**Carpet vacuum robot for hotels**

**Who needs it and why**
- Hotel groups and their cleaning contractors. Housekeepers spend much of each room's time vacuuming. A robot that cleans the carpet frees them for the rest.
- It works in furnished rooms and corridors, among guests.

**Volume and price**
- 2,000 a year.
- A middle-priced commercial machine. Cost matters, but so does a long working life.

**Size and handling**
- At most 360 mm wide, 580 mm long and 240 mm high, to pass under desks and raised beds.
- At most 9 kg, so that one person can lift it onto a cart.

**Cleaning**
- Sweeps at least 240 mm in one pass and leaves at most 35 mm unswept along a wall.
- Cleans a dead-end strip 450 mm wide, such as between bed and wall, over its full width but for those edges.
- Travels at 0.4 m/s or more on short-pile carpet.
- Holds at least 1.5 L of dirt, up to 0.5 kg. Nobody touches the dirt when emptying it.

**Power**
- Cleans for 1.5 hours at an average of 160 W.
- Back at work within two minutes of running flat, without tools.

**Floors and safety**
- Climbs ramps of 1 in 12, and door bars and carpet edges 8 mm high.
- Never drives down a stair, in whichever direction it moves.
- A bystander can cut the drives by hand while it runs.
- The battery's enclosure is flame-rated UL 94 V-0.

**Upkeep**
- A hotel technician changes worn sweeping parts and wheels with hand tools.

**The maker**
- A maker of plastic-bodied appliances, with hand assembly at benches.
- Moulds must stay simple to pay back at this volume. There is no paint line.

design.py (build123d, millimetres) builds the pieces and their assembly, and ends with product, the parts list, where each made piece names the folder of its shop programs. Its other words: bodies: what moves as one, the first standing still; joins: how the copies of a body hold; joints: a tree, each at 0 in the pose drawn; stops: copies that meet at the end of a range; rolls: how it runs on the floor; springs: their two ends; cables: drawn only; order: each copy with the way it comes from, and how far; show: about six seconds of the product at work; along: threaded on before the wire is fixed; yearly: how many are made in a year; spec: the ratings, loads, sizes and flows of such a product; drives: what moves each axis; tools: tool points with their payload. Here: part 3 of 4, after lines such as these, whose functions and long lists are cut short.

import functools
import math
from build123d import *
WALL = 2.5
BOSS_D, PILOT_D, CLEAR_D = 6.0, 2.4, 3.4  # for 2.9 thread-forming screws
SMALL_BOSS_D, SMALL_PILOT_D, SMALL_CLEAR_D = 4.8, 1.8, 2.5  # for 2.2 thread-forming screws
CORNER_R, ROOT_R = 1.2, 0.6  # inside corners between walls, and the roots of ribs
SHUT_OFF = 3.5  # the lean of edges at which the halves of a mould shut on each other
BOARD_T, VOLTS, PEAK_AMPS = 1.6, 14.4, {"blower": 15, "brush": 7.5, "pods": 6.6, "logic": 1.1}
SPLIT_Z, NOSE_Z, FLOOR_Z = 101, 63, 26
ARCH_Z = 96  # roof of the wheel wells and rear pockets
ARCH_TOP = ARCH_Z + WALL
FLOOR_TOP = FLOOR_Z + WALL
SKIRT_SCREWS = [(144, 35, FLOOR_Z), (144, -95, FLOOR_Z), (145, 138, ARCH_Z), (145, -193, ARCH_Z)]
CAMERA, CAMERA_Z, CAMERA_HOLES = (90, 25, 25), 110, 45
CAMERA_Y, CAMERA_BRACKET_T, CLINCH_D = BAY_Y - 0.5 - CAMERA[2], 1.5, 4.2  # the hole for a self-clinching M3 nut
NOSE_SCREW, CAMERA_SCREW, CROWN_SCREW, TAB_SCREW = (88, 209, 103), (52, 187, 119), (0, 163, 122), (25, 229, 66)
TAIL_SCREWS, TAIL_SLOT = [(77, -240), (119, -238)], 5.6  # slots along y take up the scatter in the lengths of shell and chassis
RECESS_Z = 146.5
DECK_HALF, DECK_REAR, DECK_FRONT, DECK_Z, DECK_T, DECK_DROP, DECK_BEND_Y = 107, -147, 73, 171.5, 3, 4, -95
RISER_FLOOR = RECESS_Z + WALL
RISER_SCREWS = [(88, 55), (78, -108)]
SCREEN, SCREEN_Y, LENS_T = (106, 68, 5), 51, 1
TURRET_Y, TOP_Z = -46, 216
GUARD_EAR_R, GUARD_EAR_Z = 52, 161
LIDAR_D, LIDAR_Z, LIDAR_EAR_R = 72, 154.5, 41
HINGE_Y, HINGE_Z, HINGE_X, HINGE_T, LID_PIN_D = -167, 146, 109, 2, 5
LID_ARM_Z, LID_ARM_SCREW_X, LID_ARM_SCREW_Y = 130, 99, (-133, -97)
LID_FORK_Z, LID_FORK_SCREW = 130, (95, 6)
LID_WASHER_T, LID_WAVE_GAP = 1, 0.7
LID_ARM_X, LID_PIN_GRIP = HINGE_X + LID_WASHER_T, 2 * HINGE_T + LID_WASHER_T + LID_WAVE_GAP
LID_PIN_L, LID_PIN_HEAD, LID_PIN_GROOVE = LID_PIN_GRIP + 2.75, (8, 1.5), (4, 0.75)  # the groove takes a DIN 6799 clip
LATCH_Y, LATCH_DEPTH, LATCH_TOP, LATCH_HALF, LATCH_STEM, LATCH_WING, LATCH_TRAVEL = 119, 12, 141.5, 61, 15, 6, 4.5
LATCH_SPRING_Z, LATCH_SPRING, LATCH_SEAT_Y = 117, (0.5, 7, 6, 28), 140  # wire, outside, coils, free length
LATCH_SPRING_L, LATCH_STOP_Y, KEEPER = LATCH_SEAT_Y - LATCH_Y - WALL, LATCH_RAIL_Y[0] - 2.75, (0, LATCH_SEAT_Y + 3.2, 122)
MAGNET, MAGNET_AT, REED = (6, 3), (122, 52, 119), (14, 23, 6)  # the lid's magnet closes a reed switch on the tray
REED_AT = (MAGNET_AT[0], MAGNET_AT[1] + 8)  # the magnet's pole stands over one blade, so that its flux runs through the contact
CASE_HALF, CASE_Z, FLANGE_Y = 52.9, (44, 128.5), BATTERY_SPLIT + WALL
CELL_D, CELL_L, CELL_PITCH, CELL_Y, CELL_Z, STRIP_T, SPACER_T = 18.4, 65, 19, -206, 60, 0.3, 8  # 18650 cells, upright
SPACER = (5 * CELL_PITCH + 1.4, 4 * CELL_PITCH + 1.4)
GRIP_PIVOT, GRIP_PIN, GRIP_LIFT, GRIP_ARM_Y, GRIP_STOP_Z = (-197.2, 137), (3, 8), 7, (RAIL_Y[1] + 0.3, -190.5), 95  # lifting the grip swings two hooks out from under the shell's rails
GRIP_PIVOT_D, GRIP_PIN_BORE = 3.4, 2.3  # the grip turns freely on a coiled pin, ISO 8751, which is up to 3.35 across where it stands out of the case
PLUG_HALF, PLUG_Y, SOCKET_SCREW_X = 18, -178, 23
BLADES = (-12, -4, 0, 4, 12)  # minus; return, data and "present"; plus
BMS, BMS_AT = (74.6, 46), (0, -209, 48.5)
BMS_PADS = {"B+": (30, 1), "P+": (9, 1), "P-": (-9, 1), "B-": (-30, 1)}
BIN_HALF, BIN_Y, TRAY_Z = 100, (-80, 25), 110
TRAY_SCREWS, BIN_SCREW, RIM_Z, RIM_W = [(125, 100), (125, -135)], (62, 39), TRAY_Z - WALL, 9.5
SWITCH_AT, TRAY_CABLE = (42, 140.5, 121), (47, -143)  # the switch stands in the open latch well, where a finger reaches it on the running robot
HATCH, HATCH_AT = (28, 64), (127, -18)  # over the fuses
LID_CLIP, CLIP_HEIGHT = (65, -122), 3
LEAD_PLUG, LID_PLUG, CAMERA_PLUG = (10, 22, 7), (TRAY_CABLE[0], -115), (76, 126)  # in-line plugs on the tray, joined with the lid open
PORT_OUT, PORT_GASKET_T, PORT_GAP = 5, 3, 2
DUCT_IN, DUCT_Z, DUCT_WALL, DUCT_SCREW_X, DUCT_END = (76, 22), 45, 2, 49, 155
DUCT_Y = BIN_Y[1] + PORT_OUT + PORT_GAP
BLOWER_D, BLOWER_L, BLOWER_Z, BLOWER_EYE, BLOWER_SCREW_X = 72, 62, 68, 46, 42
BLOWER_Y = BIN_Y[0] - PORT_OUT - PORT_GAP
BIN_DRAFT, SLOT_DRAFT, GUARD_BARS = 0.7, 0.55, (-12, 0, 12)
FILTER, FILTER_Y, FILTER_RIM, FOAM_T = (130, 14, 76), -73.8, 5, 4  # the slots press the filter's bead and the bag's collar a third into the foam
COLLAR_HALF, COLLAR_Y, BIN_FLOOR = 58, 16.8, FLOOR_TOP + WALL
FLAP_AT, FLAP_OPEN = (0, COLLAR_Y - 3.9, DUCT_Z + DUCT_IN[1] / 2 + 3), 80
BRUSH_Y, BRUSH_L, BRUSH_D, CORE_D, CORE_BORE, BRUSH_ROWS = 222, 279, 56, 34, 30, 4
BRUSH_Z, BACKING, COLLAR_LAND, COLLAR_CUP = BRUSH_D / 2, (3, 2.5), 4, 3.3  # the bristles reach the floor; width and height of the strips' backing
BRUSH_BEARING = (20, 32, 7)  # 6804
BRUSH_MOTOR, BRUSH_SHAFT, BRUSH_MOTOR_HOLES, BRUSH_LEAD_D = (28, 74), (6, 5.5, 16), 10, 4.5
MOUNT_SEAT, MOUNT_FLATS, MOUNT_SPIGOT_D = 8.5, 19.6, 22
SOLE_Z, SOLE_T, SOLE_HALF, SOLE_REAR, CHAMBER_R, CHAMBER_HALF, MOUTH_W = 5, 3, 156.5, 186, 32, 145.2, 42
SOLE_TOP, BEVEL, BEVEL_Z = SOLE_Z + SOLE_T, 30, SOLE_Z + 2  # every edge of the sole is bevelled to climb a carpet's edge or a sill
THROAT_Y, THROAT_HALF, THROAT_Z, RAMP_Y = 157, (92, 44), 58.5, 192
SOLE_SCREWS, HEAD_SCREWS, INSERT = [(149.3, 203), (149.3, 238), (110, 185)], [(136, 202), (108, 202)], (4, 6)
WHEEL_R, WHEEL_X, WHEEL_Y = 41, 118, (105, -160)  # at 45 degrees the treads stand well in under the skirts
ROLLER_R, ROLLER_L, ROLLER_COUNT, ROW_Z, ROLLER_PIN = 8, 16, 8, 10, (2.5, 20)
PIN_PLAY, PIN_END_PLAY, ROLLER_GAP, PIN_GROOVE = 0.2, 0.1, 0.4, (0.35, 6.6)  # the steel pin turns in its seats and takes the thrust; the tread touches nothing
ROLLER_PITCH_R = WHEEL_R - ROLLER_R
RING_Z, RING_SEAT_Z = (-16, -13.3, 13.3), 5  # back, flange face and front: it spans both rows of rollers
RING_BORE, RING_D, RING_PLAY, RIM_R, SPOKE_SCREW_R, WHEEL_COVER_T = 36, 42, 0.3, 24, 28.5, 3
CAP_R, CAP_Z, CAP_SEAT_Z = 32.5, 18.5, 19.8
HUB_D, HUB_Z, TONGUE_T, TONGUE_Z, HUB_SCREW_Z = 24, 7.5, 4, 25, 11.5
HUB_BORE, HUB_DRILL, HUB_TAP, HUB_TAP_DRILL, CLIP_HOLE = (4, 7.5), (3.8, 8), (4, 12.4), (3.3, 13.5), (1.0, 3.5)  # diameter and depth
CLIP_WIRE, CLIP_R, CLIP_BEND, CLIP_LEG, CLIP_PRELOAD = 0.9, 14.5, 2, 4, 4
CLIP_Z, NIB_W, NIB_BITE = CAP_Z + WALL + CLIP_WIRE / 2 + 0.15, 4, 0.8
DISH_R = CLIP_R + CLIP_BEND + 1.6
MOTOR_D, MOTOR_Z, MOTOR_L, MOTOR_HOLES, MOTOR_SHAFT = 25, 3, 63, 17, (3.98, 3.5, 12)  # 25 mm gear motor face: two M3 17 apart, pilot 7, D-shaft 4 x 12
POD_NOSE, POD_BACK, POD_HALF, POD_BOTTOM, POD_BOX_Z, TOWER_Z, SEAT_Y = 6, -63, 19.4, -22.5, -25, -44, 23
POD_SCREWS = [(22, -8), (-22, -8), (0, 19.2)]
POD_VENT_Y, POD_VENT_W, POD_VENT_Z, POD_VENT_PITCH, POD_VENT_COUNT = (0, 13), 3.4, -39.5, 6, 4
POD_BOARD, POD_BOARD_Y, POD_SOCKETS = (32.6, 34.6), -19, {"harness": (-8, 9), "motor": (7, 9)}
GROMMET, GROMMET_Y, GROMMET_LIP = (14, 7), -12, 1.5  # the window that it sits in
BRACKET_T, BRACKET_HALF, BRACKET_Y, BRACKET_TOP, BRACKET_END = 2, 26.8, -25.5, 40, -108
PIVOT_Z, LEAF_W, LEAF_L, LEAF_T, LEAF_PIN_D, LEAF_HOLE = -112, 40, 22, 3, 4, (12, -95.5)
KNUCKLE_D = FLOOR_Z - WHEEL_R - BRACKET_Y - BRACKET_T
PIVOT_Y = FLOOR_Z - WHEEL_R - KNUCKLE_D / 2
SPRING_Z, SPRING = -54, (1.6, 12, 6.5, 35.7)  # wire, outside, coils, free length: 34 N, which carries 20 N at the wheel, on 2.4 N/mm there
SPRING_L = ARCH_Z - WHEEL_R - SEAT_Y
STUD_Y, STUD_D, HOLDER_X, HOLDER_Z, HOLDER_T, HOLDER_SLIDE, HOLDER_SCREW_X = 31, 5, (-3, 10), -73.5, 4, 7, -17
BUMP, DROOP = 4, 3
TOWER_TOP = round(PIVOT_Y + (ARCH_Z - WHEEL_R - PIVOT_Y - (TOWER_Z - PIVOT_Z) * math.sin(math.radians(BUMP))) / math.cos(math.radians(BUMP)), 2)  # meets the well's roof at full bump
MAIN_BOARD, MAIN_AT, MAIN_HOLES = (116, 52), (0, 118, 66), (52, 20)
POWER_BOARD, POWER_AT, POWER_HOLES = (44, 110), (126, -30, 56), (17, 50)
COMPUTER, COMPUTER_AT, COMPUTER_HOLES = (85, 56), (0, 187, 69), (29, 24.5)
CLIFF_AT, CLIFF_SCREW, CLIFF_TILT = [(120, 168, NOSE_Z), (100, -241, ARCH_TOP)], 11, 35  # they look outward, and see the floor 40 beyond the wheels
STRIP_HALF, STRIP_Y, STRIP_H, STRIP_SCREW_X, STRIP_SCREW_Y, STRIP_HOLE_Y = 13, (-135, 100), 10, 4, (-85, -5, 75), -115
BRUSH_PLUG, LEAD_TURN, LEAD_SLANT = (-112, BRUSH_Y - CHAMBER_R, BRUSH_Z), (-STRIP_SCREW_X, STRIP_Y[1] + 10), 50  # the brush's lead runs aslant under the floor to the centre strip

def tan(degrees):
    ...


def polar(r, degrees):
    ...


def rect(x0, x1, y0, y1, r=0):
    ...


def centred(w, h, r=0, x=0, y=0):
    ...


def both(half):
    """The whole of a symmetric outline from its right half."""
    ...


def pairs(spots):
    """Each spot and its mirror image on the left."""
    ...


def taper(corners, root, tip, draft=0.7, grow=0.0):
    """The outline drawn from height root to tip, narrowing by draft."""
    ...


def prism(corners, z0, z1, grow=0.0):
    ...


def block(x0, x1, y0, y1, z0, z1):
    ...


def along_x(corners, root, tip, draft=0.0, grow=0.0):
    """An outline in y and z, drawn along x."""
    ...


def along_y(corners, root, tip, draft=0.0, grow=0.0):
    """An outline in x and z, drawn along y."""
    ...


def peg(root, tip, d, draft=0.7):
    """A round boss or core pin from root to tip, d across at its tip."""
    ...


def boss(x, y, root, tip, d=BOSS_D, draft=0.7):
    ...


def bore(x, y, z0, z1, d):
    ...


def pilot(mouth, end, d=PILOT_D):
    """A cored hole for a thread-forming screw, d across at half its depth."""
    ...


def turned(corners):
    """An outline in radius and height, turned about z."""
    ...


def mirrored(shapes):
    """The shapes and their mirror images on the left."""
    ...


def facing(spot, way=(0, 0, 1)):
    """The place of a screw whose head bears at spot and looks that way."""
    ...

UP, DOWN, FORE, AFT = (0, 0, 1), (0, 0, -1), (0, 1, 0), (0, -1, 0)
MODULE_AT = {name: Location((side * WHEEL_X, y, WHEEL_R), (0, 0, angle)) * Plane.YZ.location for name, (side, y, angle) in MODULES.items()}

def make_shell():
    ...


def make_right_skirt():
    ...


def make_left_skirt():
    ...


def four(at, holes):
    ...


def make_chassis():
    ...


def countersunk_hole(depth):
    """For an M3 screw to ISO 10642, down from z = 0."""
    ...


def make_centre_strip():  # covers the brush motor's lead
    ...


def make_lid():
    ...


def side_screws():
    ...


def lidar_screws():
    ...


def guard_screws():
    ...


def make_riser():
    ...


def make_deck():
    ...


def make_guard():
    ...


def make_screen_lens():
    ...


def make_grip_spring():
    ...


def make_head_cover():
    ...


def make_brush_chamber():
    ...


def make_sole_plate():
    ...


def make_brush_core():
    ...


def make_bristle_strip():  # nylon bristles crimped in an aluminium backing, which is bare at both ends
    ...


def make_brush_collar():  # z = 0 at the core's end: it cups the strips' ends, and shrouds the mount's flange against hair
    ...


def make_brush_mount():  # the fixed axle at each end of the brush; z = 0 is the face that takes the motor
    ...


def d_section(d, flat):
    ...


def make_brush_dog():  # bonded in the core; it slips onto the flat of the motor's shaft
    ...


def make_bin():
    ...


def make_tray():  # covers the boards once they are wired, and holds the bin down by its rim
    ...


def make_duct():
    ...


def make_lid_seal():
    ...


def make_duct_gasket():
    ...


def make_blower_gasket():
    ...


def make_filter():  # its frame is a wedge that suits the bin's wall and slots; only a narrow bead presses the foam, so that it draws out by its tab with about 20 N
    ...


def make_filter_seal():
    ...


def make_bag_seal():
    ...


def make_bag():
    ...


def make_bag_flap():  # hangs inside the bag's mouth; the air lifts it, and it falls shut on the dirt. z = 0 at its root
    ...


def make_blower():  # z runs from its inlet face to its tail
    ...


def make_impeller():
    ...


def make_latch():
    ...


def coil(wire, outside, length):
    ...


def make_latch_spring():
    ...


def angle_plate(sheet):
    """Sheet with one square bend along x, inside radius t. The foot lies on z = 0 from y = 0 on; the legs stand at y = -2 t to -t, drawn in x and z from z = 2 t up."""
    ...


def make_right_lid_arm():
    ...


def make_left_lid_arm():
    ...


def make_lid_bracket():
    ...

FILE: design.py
def make_lid_pin():  # z = 0 under the head
    r, head, top, neck, foot = LID_PIN_D / 2, LID_PIN_HEAD[0] / 2, LID_PIN_HEAD[1], LID_PIN_GROOVE[0] / 2, -LID_PIN_GRIP - LID_PIN_GROOVE[1]
    with BuildPart() as pin:
        add(turned([(0, top), (head - 0.3, top), (head, top - 0.3), (head, 0), (r, 0), (r, -LID_PIN_GRIP), (neck, -LID_PIN_GRIP), (neck, foot), (r, foot), (r, 0.4 - LID_PIN_L), (r - 0.4, -LID_PIN_L), (0, -LID_PIN_L)]))
    return pin.part


def camera_sheet():
    """The foot stands behind the camera, its y running down; the two legs lie under the shell."""
    t, (x, y, z) = CAMERA_BRACKET_T, CAMERA_SCREW
    drop, reach = z - 2 * t - CAMERA_Z, y - CAMERA_Y + t
    legs = [[(a, 2 * t), (a + 11, 2 * t), (a + 11, reach + 5, 3), (a, reach + 5, 3)] for a in (x - 5.5, -x - 5.5)]
    foot = both([(x - 5.5, 1, 0.8), (x - 5.5, 0), (x + 5.5, 0), (x + 5.5, drop + 9, 3)])
    return {"t": t, "foot": foot, "legs": legs, "foot holes": [(side * CAMERA_HOLES / 2, drop, CLEAR_D) for side in (1, -1)], "leg holes": [(side * x, reach, CLINCH_D) for side in (1, -1)]}


def make_camera_bracket():
    return angle_plate(camera_sheet())


# ---------------------------------------------------------------- Wheel module

def ring_seat_r(z):
    """The bearing ring is pushed up a slight taper to a shoulder, where the wheel keeps it."""
    return RING_BORE / 2 + (RING_SEAT_Z - z) * tan(0.6)


def under_tower_top():
    """The tower's top leans, so that it lies nearly flat on the well's roof at full bump."""
    return along_x([(-60, TOWER_Z + 60), (TOWER_TOP - 60 * tan(SHUT_OFF), TOWER_Z + 60), (TOWER_TOP + 60 * tan(SHUT_OFF), TOWER_Z - 60), (-60, TOWER_Z - 60)], -60, 60)


def pod_form(inset):
    back = POD_BACK - inset
    r, tight = RING_BORE / 2, lambda z: (ring_seat_r(z) + 0.04, z)
    barrel = turned([(0, back), (r + 1.4, back), (r + 0.9, RING_Z[0]), tight(RING_Z[0]), tight(RING_SEAT_Z), (r - 1, POD_NOSE), (0, POD_NOSE)]) if not inset else \
        turned([(0, back), (r + 1 - inset, back), (r - inset, MOTOR_Z + WALL - inset, 0.8), (0, MOTOR_Z + WALL - inset)])
    box = taper(rect(-POD_HALF, POD_HALF, POD_BOTTOM, -2, 3.6 if inset else 3), back, POD_BOX_Z - inset, 0.55, -inset)
    tower = taper(rect(-POD_HALF, POD_HALF, -8, SEAT_Y if inset else TOWER_TOP + 2), back, TOWER_Z - inset, 0.55, -inset) & under_tower_top()
    if inset:
        box, tower = box.fillet(ROOT_R, box.edges().group_by(Axis.Z)[-1]), tower.fillet(CORNER_R, tower.edges())
    return barrel + box + tower


def tower_room(inset):
    room = taper(rect(-POD_HALF, POD_HALF, SEAT_Y - WALL, TOWER_TOP + 12), POD_BACK - inset, TOWER_Z - inset, 0.55, -inset)
    return room.fillet(CORNER_R, room.edges())


def tower_notch():
    """Room for the spring's upper end as the tower swings back."""
    return taper(centred(SPRING[1] + 3, 40, 3, y=SEAT_Y + 26), TOWER_Z - 5, TOWER_Z + 0.5, 1)


def pod_pilots():
    return [pilot((x, y, POD_BACK), (x, y, POD_BACK + (9 if x else 15))) for x, y in POD_SCREWS]

def pod_vents(reach=POD_HALF + 2):
    """Slots in the barrel's right flank, beside the motor's can."""
    return [along_x(rect(*POD_VENT_Y, z - POD_VENT_W / 2, z + POD_VENT_W / 2, 1), 6, reach, -0.7) for z in (POD_VENT_Z + k * POD_VENT_PITCH for k in range(POD_VENT_COUNT))]


def make_pod():
    half, spring_r = POD_BOARD[0] / 2, SPRING[1] / 2 + 1
    with BuildPart() as pod:
        add(pod_form(0))
        add([taper(rect(math.copysign(POD_HALF - 1, x), x + math.copysign(3.2, x), y - 3.2, y + 3.2, 2), POD_BACK, POD_BACK + 9) for x, y in POD_SCREWS[:2]])
        add([pod_form(WALL), tower_room(WALL), tower_notch()], mode=Mode.SUBTRACT)
        add(boss(*POD_SCREWS[2], TOWER_Z - 1, POD_BACK, BOSS_D - 0.2))
        # The curved clip round the spring, and the rails of the board
        with BuildPart() as clip:
            add(taper(rect(-spring_r - 2, spring_r + 2, SEAT_Y - 1, SEAT_Y + 5), TOWER_Z - 1, SPRING_Z - 6))
            add([peg((0, SEAT_Y, SPRING_Z), (0, TOWER_TOP, SPRING_Z), 2 * spring_r, 0), taper(rect(-spring_r, spring_r, SEAT_Y, TOWER_TOP), SPRING_Z, POD_BACK, -0.7)], mode=Mode.SUBTRACT)
        add(mirrored([taper(rect(half - 1.3, POD_HALF - 1, y, y + h), POD_BOX_Z - 1, POD_BACK + 2, 0.52) for y, h in ((POD_BOARD_Y - 2.4, 2.4), (POD_BOARD_Y + BOARD_T + 0.1, 1.9))]))
        add([*pod_pilots(), *mirrored(pod_vents()), bore(0, 0, 0, POD_NOSE, 7.1)], mode=Mode.SUBTRACT)
        add([Location((side * MOTOR_HOLES / 2, 0, POD_NOSE)) * countersunk_hole(4) for side in (1, -1)], mode=Mode.SUBTRACT)
    return pod.part


def make_bearing_ring():
    back, face, front = RING_Z
    with BuildPart() as ring:
        add(turned([(ring_seat_r(back) + 0.3, back), (RIM_R, back), (RIM_R, face), (RING_D / 2, face), (RING_D / 2, front - 0.8), (RING_D / 2 - 0.8, front), (ring_seat_r(front), front), (ring_seat_r(back + 0.3), back + 0.3)]))
    return ring.part


def bracket_sheet():
    t, up = BRACKET_T, lambda y: y - BRACKET_Y
    reach = lambda z: POD_BACK - t - z
    leg = [(-BRACKET_HALF, 2 * t), (BRACKET_HALF, 2 * t), (BRACKET_HALF, up(0), 8), (13, up(BRACKET_TOP), 12), (-13, up(BRACKET_TOP), 12), (-BRACKET_HALF, up(0), 8)]
    foot = [(-BRACKET_HALF, 0), (BRACKET_HALF, 0), (BRACKET_HALF, reach(BRACKET_END) - t, 3), (-BRACKET_HALF, reach(BRACKET_END) - t, 3)]
    return {"t": t, "foot": foot, "legs": [leg], "foot holes": [(side * LEAF_HOLE[0], reach(LEAF_HOLE[1]) - t, CLEAR_D) for side in (1, -1)] + [(0, 20, 5), (HOLDER_SCREW_X, reach(HOLDER_Z) - t, 6)],  # the last lets a driver reach the holder
            "leg holes": [(x, up(y), CLEAR_D) for x, y in POD_SCREWS] + [(0, up(STUD_Y), STUD_D)], "windows": [centred(*GROMMET, 3, y=up(GROMMET_Y))]}


def make_bracket():
    return angle_plate(bracket_sheet())


def hinge_leaf(up, knuckles):
    """One leaf of a bought hinge, round its pin along x."""
    r = KNUCKLE_D / 2
    with BuildPart() as leaf:
        add(block(-LEAF_W / 2, LEAF_W / 2, up * (r - LEAF_T), up * r, r + 0.4, LEAF_L))
        for x0, x1 in knuckles:
            add([peg((x0, 0, 0), (x1, 0, 0), KNUCKLE_D - 0.2, 0), block(x0, x1, up * (r - LEAF_T), up * (r - 0.2), 0, r + 1)])
        add(peg((-LEAF_W / 2, 0, 0), (LEAF_W / 2, 0, 0), LEAF_PIN_D + 0.06 * (up < 0), 0), mode=Mode.ADD if up > 0 else Mode.SUBTRACT)
        add([peg((side * LEAF_HOLE[0], -5, LEAF_HOLE[1] - PIVOT_Z), (side * LEAF_HOLE[0], 5, LEAF_HOLE[1] - PIVOT_Z), 3, 0) for side in (1, -1)], mode=Mode.SUBTRACT)
    return leaf.part


def make_fixed_leaf():
    return hinge_leaf(1, [(-LEAF_W / 2, -10.1), (10.1, LEAF_W / 2)])


def make_moving_leaf():
    return hinge_leaf(-1, [(-10, 10)])


def make_wheel_spring():
    return coil(*SPRING[:2], SPRING_L)


def make_holder():  # hangs through the roof of the well and catches the stud; slid aside, it lets the module swing down for a wheel change
    (near, far), spine, top = HOLDER_X, STUD_D / 2 + 0.6, ARCH_TOP - WHEEL_R
    low = PIVOT_Y + (STUD_Y - STUD_D / 2 - PIVOT_Y) / math.cos(math.radians(DROOP)) - (HOLDER_Z + HOLDER_T / 2 - PIVOT_Z) * tan(DROOP)
    hook = [(near, top + 1), (far, top + 1), (far, low - 7, 3), (near, low - 7, 1), (near, low, 0.5), (spine, low, 0.5), (spine, STUD_Y + 7, 3), (near, STUD_Y + 15, 3)]
    with BuildPart() as holder:
        for way in (1, -1):
            add(taper(hook, HOLDER_Z, HOLDER_Z + way * HOLDER_T / 2, 0.55))
            add(taper(rect(HOLDER_SCREW_X - 4, far + 2, top, top + WALL), HOLDER_Z, HOLDER_Z + way * 5, 0.55))
            add(taper(rect(HOLDER_SCREW_X - 3, HOLDER_SCREW_X + 3, top + 1, top + 7.5), HOLDER_Z, HOLDER_Z + way * BOSS_D / 2, 0.55))
        add(holder_pin(top - 1, top + 9), mode=Mode.SUBTRACT)
    return holder.part


def holder_pin(y0, y1):
    return peg((HOLDER_SCREW_X, y0, HOLDER_Z), (HOLDER_SCREW_X, y1, HOLDER_Z), PILOT_D, 0)


def make_grommet():  # z = 0 on the bracket's inner face
    window = centred(*GROMMET, 3)
    with BuildPart() as grommet:
        add([prism(window, -BRACKET_T, 0), prism(window, 0, 1, GROMMET_LIP), prism(window, -BRACKET_T - 1, -BRACKET_T, GROMMET_LIP)])
        add(prism(window, -BRACKET_T - 1, 1, -GROMMET_LIP), mode=Mode.SUBTRACT)
    return grommet.part


def make_gear_motor():
    r, tail = MOTOR_D / 2, MOTOR_Z - MOTOR_L
    with BuildPart() as motor:
        add(turned([(2.02, MOTOR_Z + 2.5), (3.5, MOTOR_Z + 2.5), (3.5, MOTOR_Z), (r, MOTOR_Z), (r, MOTOR_Z - 23), (r - 0.3, MOTOR_Z - 23), (r - 0.3, tail + 9), (4, tail + 9), (4, tail + 7.5), (r - 1, tail + 7.5), (r - 1, tail + 6),
                    (7, tail + 6), (7, tail), (0, tail), (0, MOTOR_Z - 8), (2.02, MOTOR_Z - 8)]))
        add([bore(side * MOTOR_HOLES / 2, 0, MOTOR_Z, MOTOR_Z - 5, 3) for side in (1, -1)], mode=Mode.SUBTRACT)
    return motor.part


def make_motor_shaft():
    d, flat, length = MOTOR_SHAFT
    with BuildPart() as shaft:
        add(bore(0, 0, MOTOR_Z - 7.9, HUB_Z - 0.5, d))
        extrude(Pos(0, 0, HUB_Z - 0.5) * d_section(d, flat), MOTOR_Z + length - HUB_Z + 0.5)
    return shaft.part


def tongue_outline(reach):
    half = TONGUE_T / 2
    return [(reach, -half), (reach, half), (5.5, half, 4), (0, 5.6, 4.5), (-5.5, half, 4), (-reach, half), (-reach, -half), (-5.5, -half, 4), (0, -5.6, 4.5), (5.5, -half, 4)]


def make_hub():  # the shaft stops on the step in its bore, and a set screw bears on the flat
    r, hole, step, floor = HUB_D / 2, HUB_BORE[0] / 2, HUB_Z + HUB_BORE[1], HUB_Z + HUB_DRILL[1]
    with BuildPart() as hub:
        add(turned([(hole + 0.3, HUB_Z), (r - 0.4, HUB_Z), (r, HUB_Z + 0.4), (r, TONGUE_Z - 0.4), (r - 0.4, TONGUE_Z), (0, TONGUE_Z), (0, floor + 1.15), (HUB_DRILL[0] / 2, floor), (HUB_DRILL[0] / 2, step),
                    (hole, step), (hole, HUB_Z + 0.3)]))
        add(bore(0, 0, CAP_Z, TONGUE_Z, HUB_D + 2) - prism(tongue_outline(r + 3), CAP_Z, TONGUE_Z), mode=Mode.SUBTRACT)
        add(peg((r + 1, 0, HUB_SCREW_Z), (r - HUB_TAP[1], 0, HUB_SCREW_Z), HUB_TAP[0], 0), mode=Mode.SUBTRACT)
        drilled = lambda d, depth: turned([(0, 1), (d / 2, 1), (d / 2, -depth), (0, -depth - 0.3 * d)])
        add([facing((r, 0, HUB_SCREW_Z), (1, 0, 0)) * drilled(*HUB_TAP_DRILL), *[facing((side * r, 0, CLIP_Z), (side, 0, 0)) * drilled(*CLIP_HOLE) for side in (1, -1)]], mode=Mode.SUBTRACT)
    return hub.part


def make_wheel_clip():  # a D of wire whose ends spring against the floors of two holes in the hub
    bend, start = CLIP_R - CLIP_BEND, CLIP_R - CLIP_BEND - CLIP_LEG
    with BuildPart() as clip:
        with BuildLine() as path:
            Line((start, 0), (bend, 0))
            RadiusArc((bend, 0), (CLIP_R, CLIP_BEND), -CLIP_BEND)
            ThreePointArc((CLIP_R, CLIP_BEND), (0, CLIP_BEND + CLIP_R), (-CLIP_R, CLIP_BEND))
            RadiusArc((-CLIP_R, CLIP_BEND), (-bend, 0), -CLIP_BEND)
            Line((-bend, 0), (-start, 0))
        with BuildSketch(Plane((start, 0, 0), z_dir=(1, 0, 0))):
            Circle(CLIP_WIRE / 2)
        sweep(path=path.line)
    return clip.part


def roller_angles(row):
    """Where the rollers of the outer (1) or inner (-1) row stand."""
    return [(k + (row < 0) / 2) * 360 / ROLLER_COUNT for k in range(ROLLER_COUNT)]


def spoke_angles(row):
    return [a + 180 / ROLLER_COUNT for a in roller_angles(row)]


def roller_place(row, angle):
    """On the roller's middle, with z along its pin."""
    return Rot(0, 0, angle) * Pos(ROLLER_PITCH_R, 0, row * ROW_Z) * Rot(-90, 0, 0)


def spoke_outline():
    """Two cheeks that carry the ends of neighbouring pins."""
    def spot(out, along):
        a = math.pi / ROLLER_COUNT
        return out * math.cos(a) + along * math.sin(a), out * math.sin(a) - along * math.cos(a)
    face, back = ROLLER_L / 2 + ROLLER_GAP, ROLLER_PIN[1] / 2 + 1.15
    side = [(RIM_R - 1, 1), spot(22.5, face), (*spot(ROLLER_PITCH_R + 3.2, face), 0.8), (*spot(ROLLER_PITCH_R + 3.2, back), 0.8), spot(29, back)]
    return side + [(c[0], -c[1], *c[2:]) for c in side[::-1]]


def pin_seats(row):
    return [roller_place(row, a) * bore(0, 0, -ROLLER_PIN[1] / 2 - PIN_END_PLAY, ROLLER_PIN[1] / 2 + PIN_END_PLAY, ROLLER_PIN[0] + PIN_PLAY) for a in roller_angles(row)]


def wheel_screws(row):
    return [polar(SPOKE_SCREW_R, a) for a in spoke_angles(row)[::2]]


def make_wheel_frame():
    inside = (RING_D + RING_PLAY) / 2 + 0.3  # clear of the ring: the wheel runs on its two covers
    with BuildPart() as frame:
        add(turned([(inside + 0.15, -ROW_Z), (RIM_R - 0.1, -ROW_Z), (RIM_R, -1.2), (ROLLER_PITCH_R + 2, -1.2), (ROLLER_PITCH_R + 2, 1.2), (RIM_R, 1.2), (RIM_R - 0.1, ROW_Z), (inside + 0.15, ROW_Z), (inside, 0)]))
        for row in (1, -1):
            spoke = taper(spoke_outline(), 0, row * ROW_Z, 0.55)
            add([spoke.rotate(Axis.Z, a) for a in spoke_angles(row)])
            add(pin_seats(row) + [pilot((x, y, row * ROW_Z), (x, y, row * 1.5), SMALL_PILOT_D) for x, y in (polar(SPOKE_SCREW_R, a) for a in spoke_angles(row))], mode=Mode.SUBTRACT)
    return frame.part


def make_wheel_cover():  # unfilled nylon; its bore is the land that runs on the bearing ring
    inside, back = (RING_D + RING_PLAY) / 2, ROW_Z + WHEEL_COVER_T
    with BuildPart() as cover:
        add(turned([(inside, ROW_Z), (RIM_R - 0.1, ROW_Z), (RIM_R - 0.1, back), (inside + 0.5, back), (inside, back - 0.5)]))
        add([prism(spoke_outline(), ROW_Z, ROW_Z + WHEEL_COVER_T, -0.1).rotate(Axis.Z, a) for a in spoke_angles(1)])
        add(pin_seats(1) + [bore(x, y, ROW_Z, ROW_Z + WHEEL_COVER_T, SMALL_CLEAR_D) for x, y in wheel_screws(1)], mode=Mode.SUBTRACT)
    return cover.part


def nib_ramp():
    """The tip of a nib, and the foot of the 45 degree ramp under it, which the clip's crown snaps beneath."""
    y = CLIP_R + CLIP_BEND + CLIP_WIRE / 2 - NIB_BITE
    z = CLIP_Z + NIB_BITE + CLIP_WIRE / 3
    return (y, z), (DISH_R, z - DISH_R + y)


def nib_windows():
    (y, z), foot = nib_ramp()
    return [along_x([(y - 0.4, CAP_Z - 1), (DISH_R + 0.1, CAP_Z - 1), foot, (y - 0.2, z + 0.2)], -NIB_W / 2 - 0.1, NIB_W / 2 + 0.1).rotate(Axis.Z, a) for a in (0, 180)]


def make_wheel_cap():
    dish, crest, (tip, foot) = DISH_R, TONGUE_Z - 0.5, nib_ramp()
    nib = along_x([tip, foot, (dish + 1, foot[1]), (dish + 1, crest - 0.2), (tip[0] + 1, crest - 0.2), (tip[0] + 0.02, tip[1] + 0.2)], -NIB_W / 2, NIB_W / 2)
    with BuildPart() as cap:
        add(turned([(0, CAP_Z + WALL), (dish, CAP_Z + WALL), (dish + 0.5, crest, 0.6), (CAP_R - 7, crest - 0.8, 12), (CAP_R, CAP_Z + 2.2), (CAP_R, CAP_Z), (0, CAP_Z)]))
        hollow = turned([(CAP_R - 4, CAP_Z), (CAP_R - 7, crest - 3.2), (dish + 2.6, crest - 2.6), (dish + 2.2, CAP_Z)])
        add(hollow - [boss(x, y, crest, CAP_Z, 7, 1) for x, y in wheel_screws(1)], mode=Mode.SUBTRACT)
        add([Pos(x, y, 0) * turned([(0, CAP_Z), (3.2, CAP_Z), (2.4, CAP_Z - 0.6), (2.3, ROW_Z + WHEEL_COVER_T), (0, ROW_Z + WHEEL_COVER_T)]) for x, y in wheel_screws(1)])
        add([bore(x, y, 0, 30, SMALL_CLEAR_D) for x, y in wheel_screws(1)] + [boss(x, y, 30, CAP_SEAT_Z, 4.5) for x, y in wheel_screws(1)], mode=Mode.SUBTRACT)
        add([nib, nib.rotate(Axis.Z, 180)])
        add([prism(tongue_outline(CLIP_R + 1), CAP_Z - 1, TONGUE_Z, 0.2), *nib_windows()], mode=Mode.SUBTRACT)
    return cap.part


def make_roller_pin():  # ISO 8742: three grooves in its middle third key the tread; its length, held to h11, sets the roller's end play
    (d, length), (depth, span) = ROLLER_PIN, PIN_GROOVE
    with BuildPart() as pin:
        Cylinder(d / 2, length)
        chamfer(pin.edges().filter_by(GeomType.CIRCLE), 0.3)
        add([prism([(d / 2 - depth, 0), (d / 2 + depth, -2 * depth), (d / 2 + depth, 2 * depth)], -span / 2, span / 2).rotate(Axis.Z, a) for a in (60, 180, 300)], mode=Mode.SUBTRACT)
    return pin.part


def make_roller():  # moulded over its pin
    half, pin = ROLLER_L / 2, make_roller_pin()
    end = math.sqrt(WHEEL_R ** 2 - half ** 2) - ROLLER_PITCH_R
    with BuildPart() as roller:
        with BuildSketch(Plane.XZ):
            with BuildLine():
                Polyline((end, half), (0, half), (0, -half), (end, -half))
                ThreePointArc((end, -half), (ROLLER_R, 0), (end, half))
            make_face()
        revolve(axis=Axis.Z)
        add(pin, mode=Mode.SUBTRACT)
    return roller.part


# ---------------------------------------------------------------- Boards and the battery's inside

def board(size, holes=None, wires=()):
    with BuildPart() as pcb:
        with BuildSketch():
            Rectangle(*size)
            if holes:
                with GridLocations(2 * holes[0], 2 * holes[1], 2, 2):
                    Circle(1.6, mode=Mode.SUBTRACT)
            for spot in wires:
                with Locations(spot):
                    Circle(1.45, mode=Mode.SUBTRACT)
        extrude(amount=BOARD_T)
    return pcb.part


def make_main_board():
    return board(MAIN_BOARD, MAIN_HOLES)


def make_power_board():
    return board(POWER_BOARD, POWER_HOLES)


def make_pod_board():
    return board(POD_BOARD)


def make_bms_board():
    return board(BMS, wires=BMS_PADS.values())


def cell_spots():
    return [((i - 2) * CELL_PITCH, (1.5 - k) * CELL_PITCH) for k in range(4) for i in range(5)]


def make_cell_spacer():
    with BuildPart() as spacer:
        with BuildSketch():
            RectangleRounded(*SPACER, 8)
            with Locations(cell_spots()):
                Circle(CELL_D / 2, mode=Mode.SUBTRACT)
            with GridLocations(CELL_PITCH, CELL_PITCH, 4, 3):
                Circle(3.3, mode=Mode.SUBTRACT)
        extrude(amount=SPACER_T)
    return spacer.part


def make_thermistor():  # a bead in the heat-conducting glue that holds it to a cell
    with BuildPart() as probe:
        add(Pos(polar(CELL_PITCH / math.sqrt(2) - CELL_D / 2 - 1.4, 135)) * bore(0, 0, -5, 5, 4.4))
        add(bore(-CELL_PITCH / 2, CELL_PITCH / 2, -6, 6, CELL_D + 0.06), mode=Mode.SUBTRACT)
    return probe.part


def bus_outline(rows):
    return centred(4 * CELL_PITCH + 9, (rows - 1) * CELL_PITCH + 9, 2)


def bus_windows(rows):
    return [centred(CELL_PITCH - 9, CELL_PITCH - 9, 2, (i - 1.5) * CELL_PITCH) for i in range(4) if rows > 1]


def bus(rows):
    with BuildPart() as strip:
        add(prism(bus_outline(rows), 0, STRIP_T))
        for window in bus_windows(rows):
            add(prism(window, 0, STRIP_T), mode=Mode.SUBTRACT)
    return strip.part


def make_series_bus():
    return bus(2)


def make_end_bus():
    return bus(1)


# ---------------------------------------------------------------- Bought units, drawn by their outsides

def make_battery_plug():  # snaps into the case's floor, z = 0 at the case's underside
    with BuildPart() as plug:
        add([block(-PLUG_HALF - 2, PLUG_HALF + 2, -7, 7, -1.5, 0), block(-PLUG_HALF + 0.05, PLUG_HALF - 0.05, -5.95, 5.95, 0, 10)])
        add([part for x in BLADES for part in (prism(centred(0.9, 9, x=x), -2, 7.5), taper(centred(0.9, 9, x=x), 0.5, -1.6, -28))], mode=Mode.SUBTRACT)
    return plug.part


def make_battery_socket():
    top = CASE_Z[0] - 1.7
    with BuildPart() as socket:
        add([block(-PLUG_HALF, PLUG_HALF, -7.3, 12, FLOOR_TOP, top), prism(centred(2 * SOCKET_SCREW_X + 8, 8, 3, y=6), FLOOR_TOP + 7, FLOOR_TOP + 9.5)])
        add([along_x(both([(3.5, top), (3.5, top + 6), (2, top + 8.5)]), x - 0.4, x + 0.4) for x in BLADES])
        add([bore(side * SOCKET_SCREW_X, 6, FLOOR_TOP, top, CLEAR_D) for side in (1, -1)], mode=Mode.SUBTRACT)
    return socket.part


def make_brush_motor():  # z = 0 at its tail
    d, length = BRUSH_MOTOR
    with BuildPart() as motor:
        add(turned([(0, 0), (d / 2 - 1, 0), (d / 2, 1), (d / 2, length - 27), (d / 2 - 0.4, length - 27), (d / 2 - 0.4, length - 26), (d / 2, length - 26), (d / 2, length), (3.02, length), (3.02, length - 10), (0, length - 10)]))
        add([bore(0, side * BRUSH_MOTOR_HOLES / 2, 0, 5, 2.5) for side in (1, -1)], mode=Mode.SUBTRACT)
    return motor.part


def make_brush_shaft():
    with BuildPart() as shaft:
        add(bore(0, 0, BRUSH_MOTOR[1] - 9.9, BRUSH_MOTOR[1] + 2, BRUSH_SHAFT[0]))
        extrude(Pos(0, 0, BRUSH_MOTOR[1] + 2) * d_section(*BRUSH_SHAFT[:2]), BRUSH_SHAFT[2] - 2)
    return shaft.part


def make_lidar_base():
    with BuildPart() as base:
        add(turned([(0, LIDAR_Z - 4), (LIDAR_D / 2 + 0.5, LIDAR_Z - 4), (LIDAR_D / 2 + 0.5, DECK_Z + 3), (12, DECK_Z + 3), (12, DECK_Z - 6), (0, DECK_Z - 6)]))
        add([prism(rect(LIDAR_D / 2 - 2, LIDAR_EAR_R + 3.5, -4, 4, 2), LIDAR_Z, LIDAR_Z + WALL).rotate(Axis.Z, a) for a in range(45, 360, 90)])
        add([bore(*polar(LIDAR_EAR_R, a), LIDAR_Z, LIDAR_Z + WALL, CLEAR_D) for a in range(45, 360, 90)], mode=Mode.SUBTRACT)
    return base.part


def make_lidar_head():
    with BuildPart() as head:
        add(turned([(0, DECK_Z - 5.95), (11.95, DECK_Z - 5.95), (11.95, DECK_Z + 3.6), (LIDAR_D / 2, DECK_Z + 3.6), (LIDAR_D / 2, TOP_Z - 14, 3), (0, TOP_Z - 14)]))
        add([peg((x, LIDAR_D / 2 - 6, DECK_Z + 16), (x, LIDAR_D / 2, DECK_Z + 16), 11, 0).rotate(Axis.Z, 75) for x in (-8, 8)], mode=Mode.SUBTRACT)
    return head.part


def make_screen():
    with BuildPart() as screen:
        Box(*SCREEN, align=(Align.CENTER, Align.CENTER, Align.MIN))
        fillet(screen.edges().filter_by(Axis.Z), 1)
        fillet(screen.edges().group_by(Axis.Z)[0], ROOT_R)
    return screen.part


def make_camera():  # z = 0 at its back
    with BuildPart() as camera:
        with BuildSketch():
            SlotOverall(*CAMERA[:2])
        extrude(amount=CAMERA[2])
        fillet(camera.edges().group_by(Axis.Z)[-1], 1)
        with BuildSketch(Plane.XY.offset(CAMERA[2])):  # its glass lies inside a rim
            SlotOverall(CAMERA[0] - 4, CAMERA[1] - 4)
        extrude(amount=-0.6, mode=Mode.SUBTRACT)
        add([bore(x, 0, CAMERA[2] - 1.5, CAMERA[2], d) for x, d in ((-33, 9), (-14, 12), (17, 9), (31, 7))], mode=Mode.SUBTRACT)
        add([bore(side * CAMERA_HOLES / 2, 0, 0, 6, 3) for side in (1, -1)], mode=Mode.SUBTRACT)
    return camera.part


def make_computer():
    with BuildPart() as computer:
        add(prism(centred(*COMPUTER, 3, x=10), 0, BOARD_T))
        add([block(33, 54, y - 7, y + 7, BOARD_T, 13) for y in (-18, 0)] + [block(-24, 24, -27, -22, BOARD_T, 9), block(-18, 14, -14, 14, BOARD_T, 4)])
        add([block(x, x + 1.2, -14, 14, 4, 11) for x in (-18 + 4.4 * k for k in range(8))])
        add([bore(x, y, 0, BOARD_T, 2.7) for x, y, z in four((0, 0, 0), COMPUTER_HOLES)], mode=Mode.SUBTRACT)
    return computer.part


def make_cliff_sensor():  # it looks down and toward +x
    with BuildPart() as sensor:
        add([prism(centred(2 * CLIFF_SCREW + 6, 10, 3), 3, 4.6), along_y([(-4, 3), (-4, 3 - 7 * tan(CLIFF_TILT)), (3, 3)], -3, 3), block(-4, 4, -3, 3, 4.6, 8)])
        add([bore(side * CLIFF_SCREW, 0, 3, 5, SMALL_CLEAR_D) for side in (1, -1)], mode=Mode.SUBTRACT)
    return sensor.part


def make_switch():
    with BuildPart() as switch:
        add([block(-10.5, 10.5, -7.5, 7.5, 0, 2), block(-9.5, 9.5, -6.35, 6.35, -11, 0), block(-3.9, 3.9, -2.4, 2.4, -17.1, -11), along_y([(-8.3, 2), (8.3, 2), (8.3, 5), (-8.3, 3)], -5, 5)])
    return switch.part


# ---------------------------------------------------------------- Standard parts

@functools.cache
def pan_screw(d, length, head, height, point):
    with BuildPart() as screw:
        add(turned([(0, -length), (d / 2 - point[0], -length), (d / 2, point[1] - length), (d / 2, 0), (head / 2, 0), (head / 2, height / 2), (head / 3.2, height), (0, height)]))
        with Locations((0, 0, height)):
            Box(head / 2, head / 9, height, mode=Mode.SUBTRACT)
            Box(head / 9, head / 2, height, mode=Mode.SUBTRACT)
    return screw.part


def tapping(d, length):
    return pan_screw(d, length, round(1.9 * d, 1), round(0.83 * d, 1), (0.4 * d, 0.8 * d))


def machine_screw(d, length):
    return pan_screw(d, length, {2.5: 5, 3: 5.6}[d], {2.5: 2.1, 3: 2.4}[d], (0.3, 0.3))


def countersunk_screw(length):
    with BuildPart() as screw:
        add(turned([(0, -length), (1.2, -length), (1.5, 0.3 - length), (1.5, -1.86), (3.35, 0), (0, 0)]))
        with BuildSketch():
            RegularPolygon(1.15, 6)
        extrude(amount=-1.1, mode=Mode.SUBTRACT)
    return screw.part


def washer_screw(d, length, point):
    """A button head with a captive washer, 9 across."""
    with BuildPart() as screw:
        add(turned([(0, -length), (d / 2 - point[0], -length), (d / 2, point[1] - length), (d / 2, 0), (4.5, 0), (4.5, 0.8), (2.85, 0.8), (2.6, 1.5), (1.4, 2.4), (0, 2.4)]))
        with BuildSketch(Plane.XY.offset(2.4)):
            RegularPolygon(1.15, 6)
        extrude(amount=-1.3, mode=Mode.SUBTRACT)
    return screw.part


def cap_head_screw(d, length):
    with BuildPart() as screw:
        add(turned([(0, -length), (d / 2 - 0.3, -length), (d / 2, 0.3 - length), (d / 2, 0), (2.75, 0), (2.75, d), (0, d)]))
        with BuildSketch(Plane.XY.offset(d)):
            RegularPolygon(1.25, 6, major_radius=False)
        extrude(amount=-1.3, mode=Mode.SUBTRACT)
    return screw.part


def set_screw(d, length):
    with BuildPart() as screw:
        add(turned([(0, -length), (d / 2 - 0.45, -length), (d / 2, 0.48 - length), (d / 2, 0), (0, 0)]))
        with BuildSketch():
            RegularPolygon(d / 4, 6, major_radius=False)
        extrude(amount=-3.1, mode=Mode.SUBTRACT)
    return screw.part


def rod(d, z0, z1, hole=0):
    with BuildPart() as part:
        add(turned([(hole / 2, z0), (d / 2, z0), (d / 2, z1), (hole / 2, z1)]))
    return part.part


def make_cell():
    with BuildPart() as cell:
        add(turned([(0, 0), (8.8, 0), (CELL_D / 2, 0.5), (CELL_D / 2, 63.3), (8.8, 63.8), (3.3, 63.8), (3.3, CELL_L), (0, CELL_L)]))
    return cell.part


def make_nut():
    with BuildPart() as nut:
        with BuildSketch():
            RegularPolygon(2.75, 6, major_radius=False)
            Circle(1.5, mode=Mode.SUBTRACT)
        extrude(amount=2.4)
        add(turned([(1.5, 2.4), (2.6, 2.4), (2.2, 4), (1.5, 4)]))
    return nut.part


def make_clinch_nut():
    with BuildPart() as nut:
        add(turned([(1.5, -0.9), (CLINCH_D / 2, -0.9), (CLINCH_D / 2, 0), (3.15, 0), (3.15, 1.5), (1.5, 1.5)]))
    return nut.part


def make_cable_clip(d):  # the cable runs along y
    high = CLIP_HEIGHT + (d - 3) / 2
    with BuildPart() as clip:
        add([prism(centred(12, 12, 1.5), 0, 1.2), along_y(rect(-d / 2 - 1.1, d / 2 + 1.1, 0.5, high + d / 2 + 1.1, 1.5), -3, 3)])
        add([peg((0, -4, high), (0, 4, high), d + 0.1, 0), block(-d / 3, d / 3, -4, 4, high, 9)], mode=Mode.SUBTRACT)
    return clip.part


def make_lead_plug():  # plug and socket, joined, on the socket's adhesive foot; the leads run along y
    wide, length, high = LEAD_PLUG
    with BuildPart() as plug:
        add([prism(rect(-wide / 2, wide / 2, -length / 2, 3, 1), 0, high), prism(rect(1 - wide / 2, wide / 2 - 1, 2, length / 2, 0.5), 0.7, high - 0.7), block(-1.5, 1.5, -1, 8, high - 1, high + 1.2)])
    return plug.part


def make_reed_switch():
    with BuildPart() as reed:
        add([prism(centred(*REED[:2], 1.5), 0, 2), prism(centred(REED[0] / 2, REED[1], 1), 0, REED[2])])
    return reed.part


def make_hatch_plug():  # z = 0 on the tray
    window = centred(*HATCH, 8)
    with BuildPart() as plug:
        add([prism(window, -WALL, 0), prism(window, 0, 1.5, 2), prism(window, -WALL - 1, -WALL, 0.8)])
        add(prism(window, -WALL - 1, 0, -2), mode=Mode.SUBTRACT)
    return plug.part


def make_e_clip():
    with BuildPart() as clip:
        add(rod(9, 0, 0.7, 4))
        add(block(1, 5, -1.7, 1.7, 0, 0.7), mode=Mode.SUBTRACT)
    return clip.part


# ---------------------------------------------------------------- Places

BRACKET_AT = Plane((0, BRACKET_Y, POD_BACK - 2 * BRACKET_T), x_dir=(1, 0, 0), z_dir=(0, 1, 0)).location
POD_BOARD_AT = Plane((0, POD_BOARD_Y, POD_BACK + 0.1 + POD_BOARD[1] / 2), x_dir=(1, 0, 0), z_dir=(0, 1, 0)).location
INNER_COVER_AT = Rot(0, 0, 180 / ROLLER_COUNT) * Rot(180, 0, 0)
ROLLERS_AT = [roller_place(row, a) for row in (1, -1) for a in roller_angles(row)]
MOUNT_X = BRUSH_L / 2 - MOUNT_SEAT
MOUNTS_AT = [Plane((side * MOUNT_X, BRUSH_Y, BRUSH_Z), x_dir=(0, side, 0), z_dir=(side, 0, 0)).location for side in (1, -1)]
BRUSH_AT = Pos(0, BRUSH_Y, BRUSH_Z) * Plane.YZ.location
BRUSH_MOTOR_AT = BRUSH_AT * Pos(0, 0, -MOUNT_X)
BLOWER_AT = Pos(0, BLOWER_Y, BLOWER_Z) * Plane.XZ.location
LID_PINS_AT = [facing((side * (LID_ARM_X + HINGE_T), HINGE_Y, HINGE_Z), (side, 0, 0)) for side in (1, -1)]
CAMERA_AT = Plane((0, CAMERA_Y, CAMERA_Z), x_dir=(-1, 0, 0), z_dir=FORE).location
TURRET_AT = Pos(0, TURRET_Y, 0)


def in_modules(*places):
    return [module * place for module in MODULE_AT.values() for place in places]


def across_y(y, z):
    """For a flat piece that stands across y, from y rearward."""
    return Pos(0, y, z) * Plane.XZ.location


def on_bin_wall(side, z):
    """For a flat piece inside the bin's front (1) or rear (-1) wall."""
    return Location((0, BIN_Y[side > 0] - side * (WALL + (TRAY_Z - z) * tan(BIN_DRAFT)), z), (side * (90 - BIN_DRAFT), 0, 0))


if __name__ == "__main__":
    grommet, clinch_nut, cable_clip, hinge_screw = make_grommet(), make_clinch_nut(), make_cable_clip(3), washer_screw(3, 5.2, (0.3, 0.3))
    screw, long_screw, small_screw = tapping(2.9, 9.5), washer_screw(2.9, 12.2, (1.2, 2.3)), tapping(2.2, 6.5)
    pod, ring, bracket, fixed_leaf, moving_leaf, holder = make_pod(), make_bearing_ring(), make_bracket(), make_fixed_leaf(), make_moving_leaf(), make_holder()
    motor, shaft, hub, clip, pod_board, wheel_spring = make_gear_motor(), make_motor_shaft(), make_hub(), make_wheel_clip(), make_pod_board(), make_wheel_spring()
    frame, cover, cap, roller, roller_pin = make_wheel_frame(), make_wheel_cover(), make_wheel_cap(), make_roller(), make_roller_pin()
    sunk_screw, flange_screw, cap_screw, cover_screw = countersunk_screw(6), machine_screw(3, 5), tapping(2.2, 16), tapping(2.2, 9.5)
    stud, hub_screw, cliff, cell, spacer, series_bus, end_bus = rod(STUD_D, 0, 16), set_screw(HUB_TAP[0], 8), make_cliff_sensor(), make_cell(), make_cell_spacer(), make_series_bus(), make_end_bus()
    mount, bristles, duct_gasket, lid_bracket, lid_pin, e_clip = make_brush_mount(), make_bristle_strip(), make_duct_gasket(), make_lid_bracket(), make_lid_pin(), make_e_clip()
    inner_ring, outer_ring = rod(23.8, 0, BRUSH_BEARING[2], BRUSH_BEARING[0]), rod(BRUSH_BEARING[1], 0, BRUSH_BEARING[2], 24.2)
    m3_screw, tail_screw, lid_washer, wave_washer = machine_screw(3, 6), machine_screw(2.5, 6), rod(10, 0, LID_WASHER_T, 5.3), rod(10, 0, 0.5, 5.3)
    collar, insert, sole_screw = make_brush_collar(), rod(INSERT[0], -INSERT[1], 0, 3), countersunk_screw(8)

    grip_pin, grip_spring, lead_plug, lead_clip = rod(GRIP_PIN[0] + 0.08, 0, GRIP_PIN[1], GRIP_PIN_BORE), make_grip_spring(), make_lead_plug(), make_cable_clip(BRUSH_LEAD_D)
    assembly = Compound(children=[
        Location() * make_chassis(),  # Chassis-1
        Location() * make_shell(),  # Shell-1
        Location() * make_right_skirt(),  # Right skirt-1
        Location() * make_left_skirt(),  # Left skirt-1
        Location() * make_centre_strip(),  # Centre strip-1
        *[facing((x, y, z - WALL), DOWN) * screw for x, y, z in pairs(SKIRT_SCREWS)],  # Skirt screw
        *[facing((x, y, z + WALL)) * screw for x, y, z in [*pairs([NOSE_SCREW]), CROWN_SCREW]],  # Nose screw
        *[facing((x, y, ARCH_Z), DOWN) * long_screw for x, y in pairs(TAIL_SCREWS)],  # Tail screw
        *[facing((STRIP_SCREW_X, y, FLOOR_Z - STRIP_H), DOWN) * screw for y in STRIP_SCREW_Y],  # Strip screw
        *[place * pod for place in in_modules(Location())],  # Motor pod
        *[place * ring for place in in_modules(Location())],  # Bearing ring
        *[place * motor for place in in_modules(Location())],  # Wheel motor
        *[place * shaft for place in in_modules(Location())],  # Wheel motor shaft
        *[place * sunk_screw for place in in_modules(*[Pos(side * MOTOR_HOLES / 2, 0, POD_NOSE) for side in (1, -1)])],  # Motor screw
        *[place * pod_board for place in in_modules(POD_BOARD_AT)],  # Pod board
        *[place * bracket for place in in_modules(BRACKET_AT)],  # Pod bracket
        *[place * stud for place in in_modules(facing((0, STUD_Y, POD_BACK), DOWN))],  # Travel stud
        *[place * grommet for place in in_modules(Pos(0, GROMMET_Y, POD_BACK))],  # Harness grommet
        *[place * screw for place in in_modules(*[facing((x, y, POD_BACK - BRACKET_T), DOWN) for x, y in POD_SCREWS])],  # Pod screw
        *[place * fixed_leaf for place in in_modules(Pos(0, PIVOT_Y, PIVOT_Z))],  # Hinge upper leaf
        *[place * moving_leaf for place in in_modules(Pos(0, PIVOT_Y, PIVOT_Z))],  # Hinge lower leaf
        *[place * flange_screw for place in in_modules(*[facing((side * LEAF_HOLE[0], BRACKET_Y, LEAF_HOLE[1]), AFT) for side in (1, -1)])],  # Flange screw
        *[place * hinge_screw for place in in_modules(*[facing((side * LEAF_HOLE[0], FLOOR_TOP - WHEEL_R, LEAF_HOLE[1]), FORE) for side in (1, -1)])],  # Hinge screw
        *[place * wheel_spring for place in in_modules(facing((0, SEAT_Y, SPRING_Z), FORE))],  # Wheel spring
        *[place * holder for place in in_modules(Location())],  # Stud holder
        *[place * screw for place in in_modules(facing((HOLDER_SCREW_X, ARCH_Z - WHEEL_R, HOLDER_Z), AFT))],  # Holder screw
        *[place * hub for place in in_modules(Location())],  # Hub
        *[place * hub_screw for place in in_modules(facing((MOTOR_SHAFT[1] - MOTOR_SHAFT[0] / 2 + 8, 0, HUB_SCREW_Z), (1, 0, 0)))],  # Hub screw
        *[place * frame for place in in_modules(Location())],  # Wheel frame
        *[place * cover for place in in_modules(Location(), INNER_COVER_AT)],  # Wheel cover
        *[place * cap for place in in_modules(Location())],  # Wheel cap
        *[place * clip for place in in_modules(Pos(0, 0, CLIP_Z) * Rot(0, 0, 180))],  # Wheel clip
        *[place * roller for place in in_modules(*ROLLERS_AT)],  # Roller
        *[place * roller_pin for place in in_modules(*ROLLERS_AT)],  # Roller pin
        *[place * cap_screw for place in in_modules(*[Pos(x, y, CAP_SEAT_Z) for x, y in wheel_screws(1)])],  # Cap screw
        *[place * cover_screw for place in in_modules(*[INNER_COVER_AT * Pos(x, y, ROW_Z + WHEEL_COVER_T) for x, y in wheel_screws(1)])],  # Wheel screw
        Location() * make_brush_chamber(),  # Brush chamber-1
        Location() * make_sole_plate(),  # Sole plate-1
        Location() * make_head_cover(),  # Head cover-1
        BRUSH_AT * make_brush_core(),  # Brush core-1
        *[BRUSH_AT * Rot(0, 0, k * 360 / BRUSH_ROWS) * bristles for k in range(BRUSH_ROWS)],  # Bristle strip
        *[place * Pos(0, 0, MOUNT_SEAT) * collar for place in MOUNTS_AT],  # Brush collar
        *[place * mount for place in MOUNTS_AT],  # Brush mount
        *[place * Pos(0, 0, MOUNT_SEAT - BRUSH_BEARING[2]) * inner_ring for place in MOUNTS_AT],  # Brush bearing inner ring
        *[place * Pos(0, 0, MOUNT_SEAT - BRUSH_BEARING[2]) * outer_ring for place in MOUNTS_AT],  # Brush bearing outer ring
        BRUSH_MOTOR_AT * make_brush_motor(),  # Brush motor-1
        BRUSH_MOTOR_AT * make_brush_shaft(),  # Brush motor shaft-1
        BRUSH_MOTOR_AT * Pos(0, 0, BRUSH_MOTOR[1] + 2) * make_brush_dog(),  # Brush dog-1
        *[MOUNTS_AT[1] * Pos(0, side * BRUSH_MOTOR_HOLES / 2, WALL) * tail_screw for side in (1, -1)],  # Brush motor screw
        *[facing((x, y, SOLE_TOP), DOWN) * insert for x, y in pairs(SOLE_SCREWS)],  # Sole insert
        *[facing((x, y, SOLE_Z + 0.2), DOWN) * sole_screw for x, y in pairs(SOLE_SCREWS)],  # Sole screw
        *[facing((x, y, NOSE_Z)) * screw for x, y in pairs(HEAD_SCREWS)],  # Head screw
        *[facing((x, y, z + 2 * WALL - 1)) * screw for x, y, z in pairs([TAB_SCREW])],  # Tab screw
        Location() * make_bin(),  # Bin-1
        Location() * make_tray(),  # Tray-1
        Location() * make_duct(),  # Duct-1
        *[across_y(y, DUCT_Z) * duct_gasket for y in (BIN_Y[1] + PORT_OUT + PORT_GASKET_T, THROAT_Y - 0.1)],  # Duct gasket
        across_y(BIN_Y[0] - PORT_OUT, BLOWER_Z) * make_blower_gasket(),  # Blower gasket-1
        BLOWER_AT * make_blower(),  # Blower-1
        BLOWER_AT * make_impeller(),  # Impeller-1
        *[facing((side * DUCT_SCREW_X, DUCT_Y + WALL, DUCT_Z), FORE) * screw for side in (1, -1)],  # Duct screw
        *[facing((side * BLOWER_SCREW_X, BLOWER_Y - WALL, BLOWER_Z), AFT) * screw for side in (1, -1)],  # Blower screw
        Pos(0, FILTER_Y, BIN_FLOOR) * make_filter(),  # Filter-1
        on_bin_wall(-1, BIN_FLOOR + FILTER[2] / 2) * make_filter_seal(),  # Filter seal-1
        Location() * make_bag(),  # Bag-1
        Pos(FLAP_AT) * make_bag_flap(),  # Bag flap-1
        on_bin_wall(1, DUCT_Z + 1) * make_bag_seal(),  # Bag seal-1
        *[Pos(x, y, TRAY_Z) * lead_plug for x, y in [*pairs([LID_PLUG]), CAMERA_PLUG]],  # Tray lead plug
        Location(BRUSH_PLUG) * Plane(Vector(), x_dir=UP, z_dir=(0, -1, tan(0.5))).location * Pos(0, 0, 0.12) * lead_plug,  # Brush lead plug-1
        *[Location((*LEAD_TURN, FLOOR_Z), (180, 0, -LEAD_SLANT)) * Pos(0, -back, 0) * lead_clip for back in (16, 42)],  # Brush lead clip
        *[Location((x, y, RECESS_Z - WALL), (180, 0, 90)) * cable_clip for x, y in pairs([LID_CLIP])],  # Lid cable clip
        Pos(0, 0, RIM_Z) * make_lid_seal(),  # Lid seal-1
        Pos(SWITCH_AT) * make_switch(),  # Power switch-1
        Pos(*REED_AT, TRAY_Z) * make_reed_switch(),  # Lid switch-1
        Pos(MAGNET_AT) * rod(MAGNET[0], 0, MAGNET[1]),  # Lid magnet-1
        Pos(*HATCH_AT, TRAY_Z) * make_hatch_plug(),  # Fuse cover-1
        *[facing((x, y, TRAY_Z)) * screw for x, y in pairs([*TRAY_SCREWS, BIN_SCREW])],  # Tray screw
        Location() * make_latch(),  # Latch-1
        facing((0, LATCH_Y + WALL, LATCH_SPRING_Z), FORE) * make_latch_spring(),  # Latch spring-1
        Pos(KEEPER) * washer_screw(2.9, 8.7, (1.2, 2.3)),  # Spring keeper-1
        Pos(0, LATCH_STOP_Y, TRAY_Z) * cap_head_screw(3, 8),  # Latch stop-1
        facing((0, LATCH_STOP_Y, RIM_Z), DOWN) * make_nut(),  # Latch stop nut-1
        Location() * make_lid(),  # Lid-1
        Location() * make_riser(),  # Riser-1
        Location() * make_deck(),  # Deck-1
        TURRET_AT * make_guard(),  # Lidar guard-1
        TURRET_AT * make_lidar_base(),  # Lidar base-1
        TURRET_AT * make_lidar_head(),  # Lidar head-1
        Pos(0, SCREEN_Y, RISER_FLOOR) * make_screen(),  # Screen-1
        Pos(0, SCREEN_Y, RISER_FLOOR + SCREEN[2]) * make_screen_lens(),  # Screen lens-1
        *[facing((x, y, LIDAR_Z + WALL)) * screw for x, y in lidar_screws()],  # Lidar screw
        *[facing((x, y, GUARD_EAR_Z), DOWN) * small_screw for x, y in guard_screws()],  # Guard screw
        *[facing(spot, (spot[0], 0, 0)) * screw for spot in side_screws()],  # Side screw
        *[facing((x, y, RECESS_Z - WALL), DOWN) * screw for x, y in pairs(RISER_SCREWS)],  # Riser screw
        Location((LID_ARM_X - HINGE_T, HINGE_Y, LID_ARM_Z), (0, 0, 90)) * make_right_lid_arm(),  # Right lid arm-1
        Location((HINGE_T - LID_ARM_X, HINGE_Y, LID_ARM_Z), (0, 0, -90)) * make_left_lid_arm(),  # Left lid arm-1
        *[Location((side * (HINGE_X - 2 * HINGE_T), HINGE_Y, LID_FORK_Z), (0, 0, side * 90)) * lid_bracket for side in (1, -1)],  # Lid bracket
        *[place * lid_pin for place in LID_PINS_AT],  # Lid pin
        *[place * Pos(0, 0, -HINGE_T - LID_WASHER_T) * lid_washer for place in LID_PINS_AT],  # Friction washer
        *[place * Pos(0, 0, 0.1 - LID_PIN_GRIP) * wave_washer for place in LID_PINS_AT],  # Wave washer
        *[place * Pos(0, 0, -LID_PIN_GRIP - 0.7) * e_clip for place in LID_PINS_AT],  # Pin clip
        *[facing((x, y, LID_ARM_Z), DOWN) * screw for x, y in pairs([(LID_ARM_SCREW_X, y) for y in LID_ARM_SCREW_Y])],  # Lid arm screw
        *[facing((x, y, LID_FORK_Z), DOWN) * screw for x, y in pairs([(LID_FORK_SCREW[0], HINGE_Y + side * LID_FORK_SCREW[1]) for side in (1, -1)])],  # Lid bracket screw
        CAMERA_AT * make_camera(),  # Depth camera-1
        Plane((0, CAMERA_Y - CAMERA_BRACKET_T, CAMERA_SCREW[2] - 2 * CAMERA_BRACKET_T), x_dir=(1, 0, 0), z_dir=FORE).location * make_camera_bracket(),  # Camera bracket-1
        *[facing((side * CAMERA_HOLES / 2, CAMERA_Y - CAMERA_BRACKET_T, CAMERA_Z), AFT) * m3_screw for side in (1, -1)],  # Camera screw
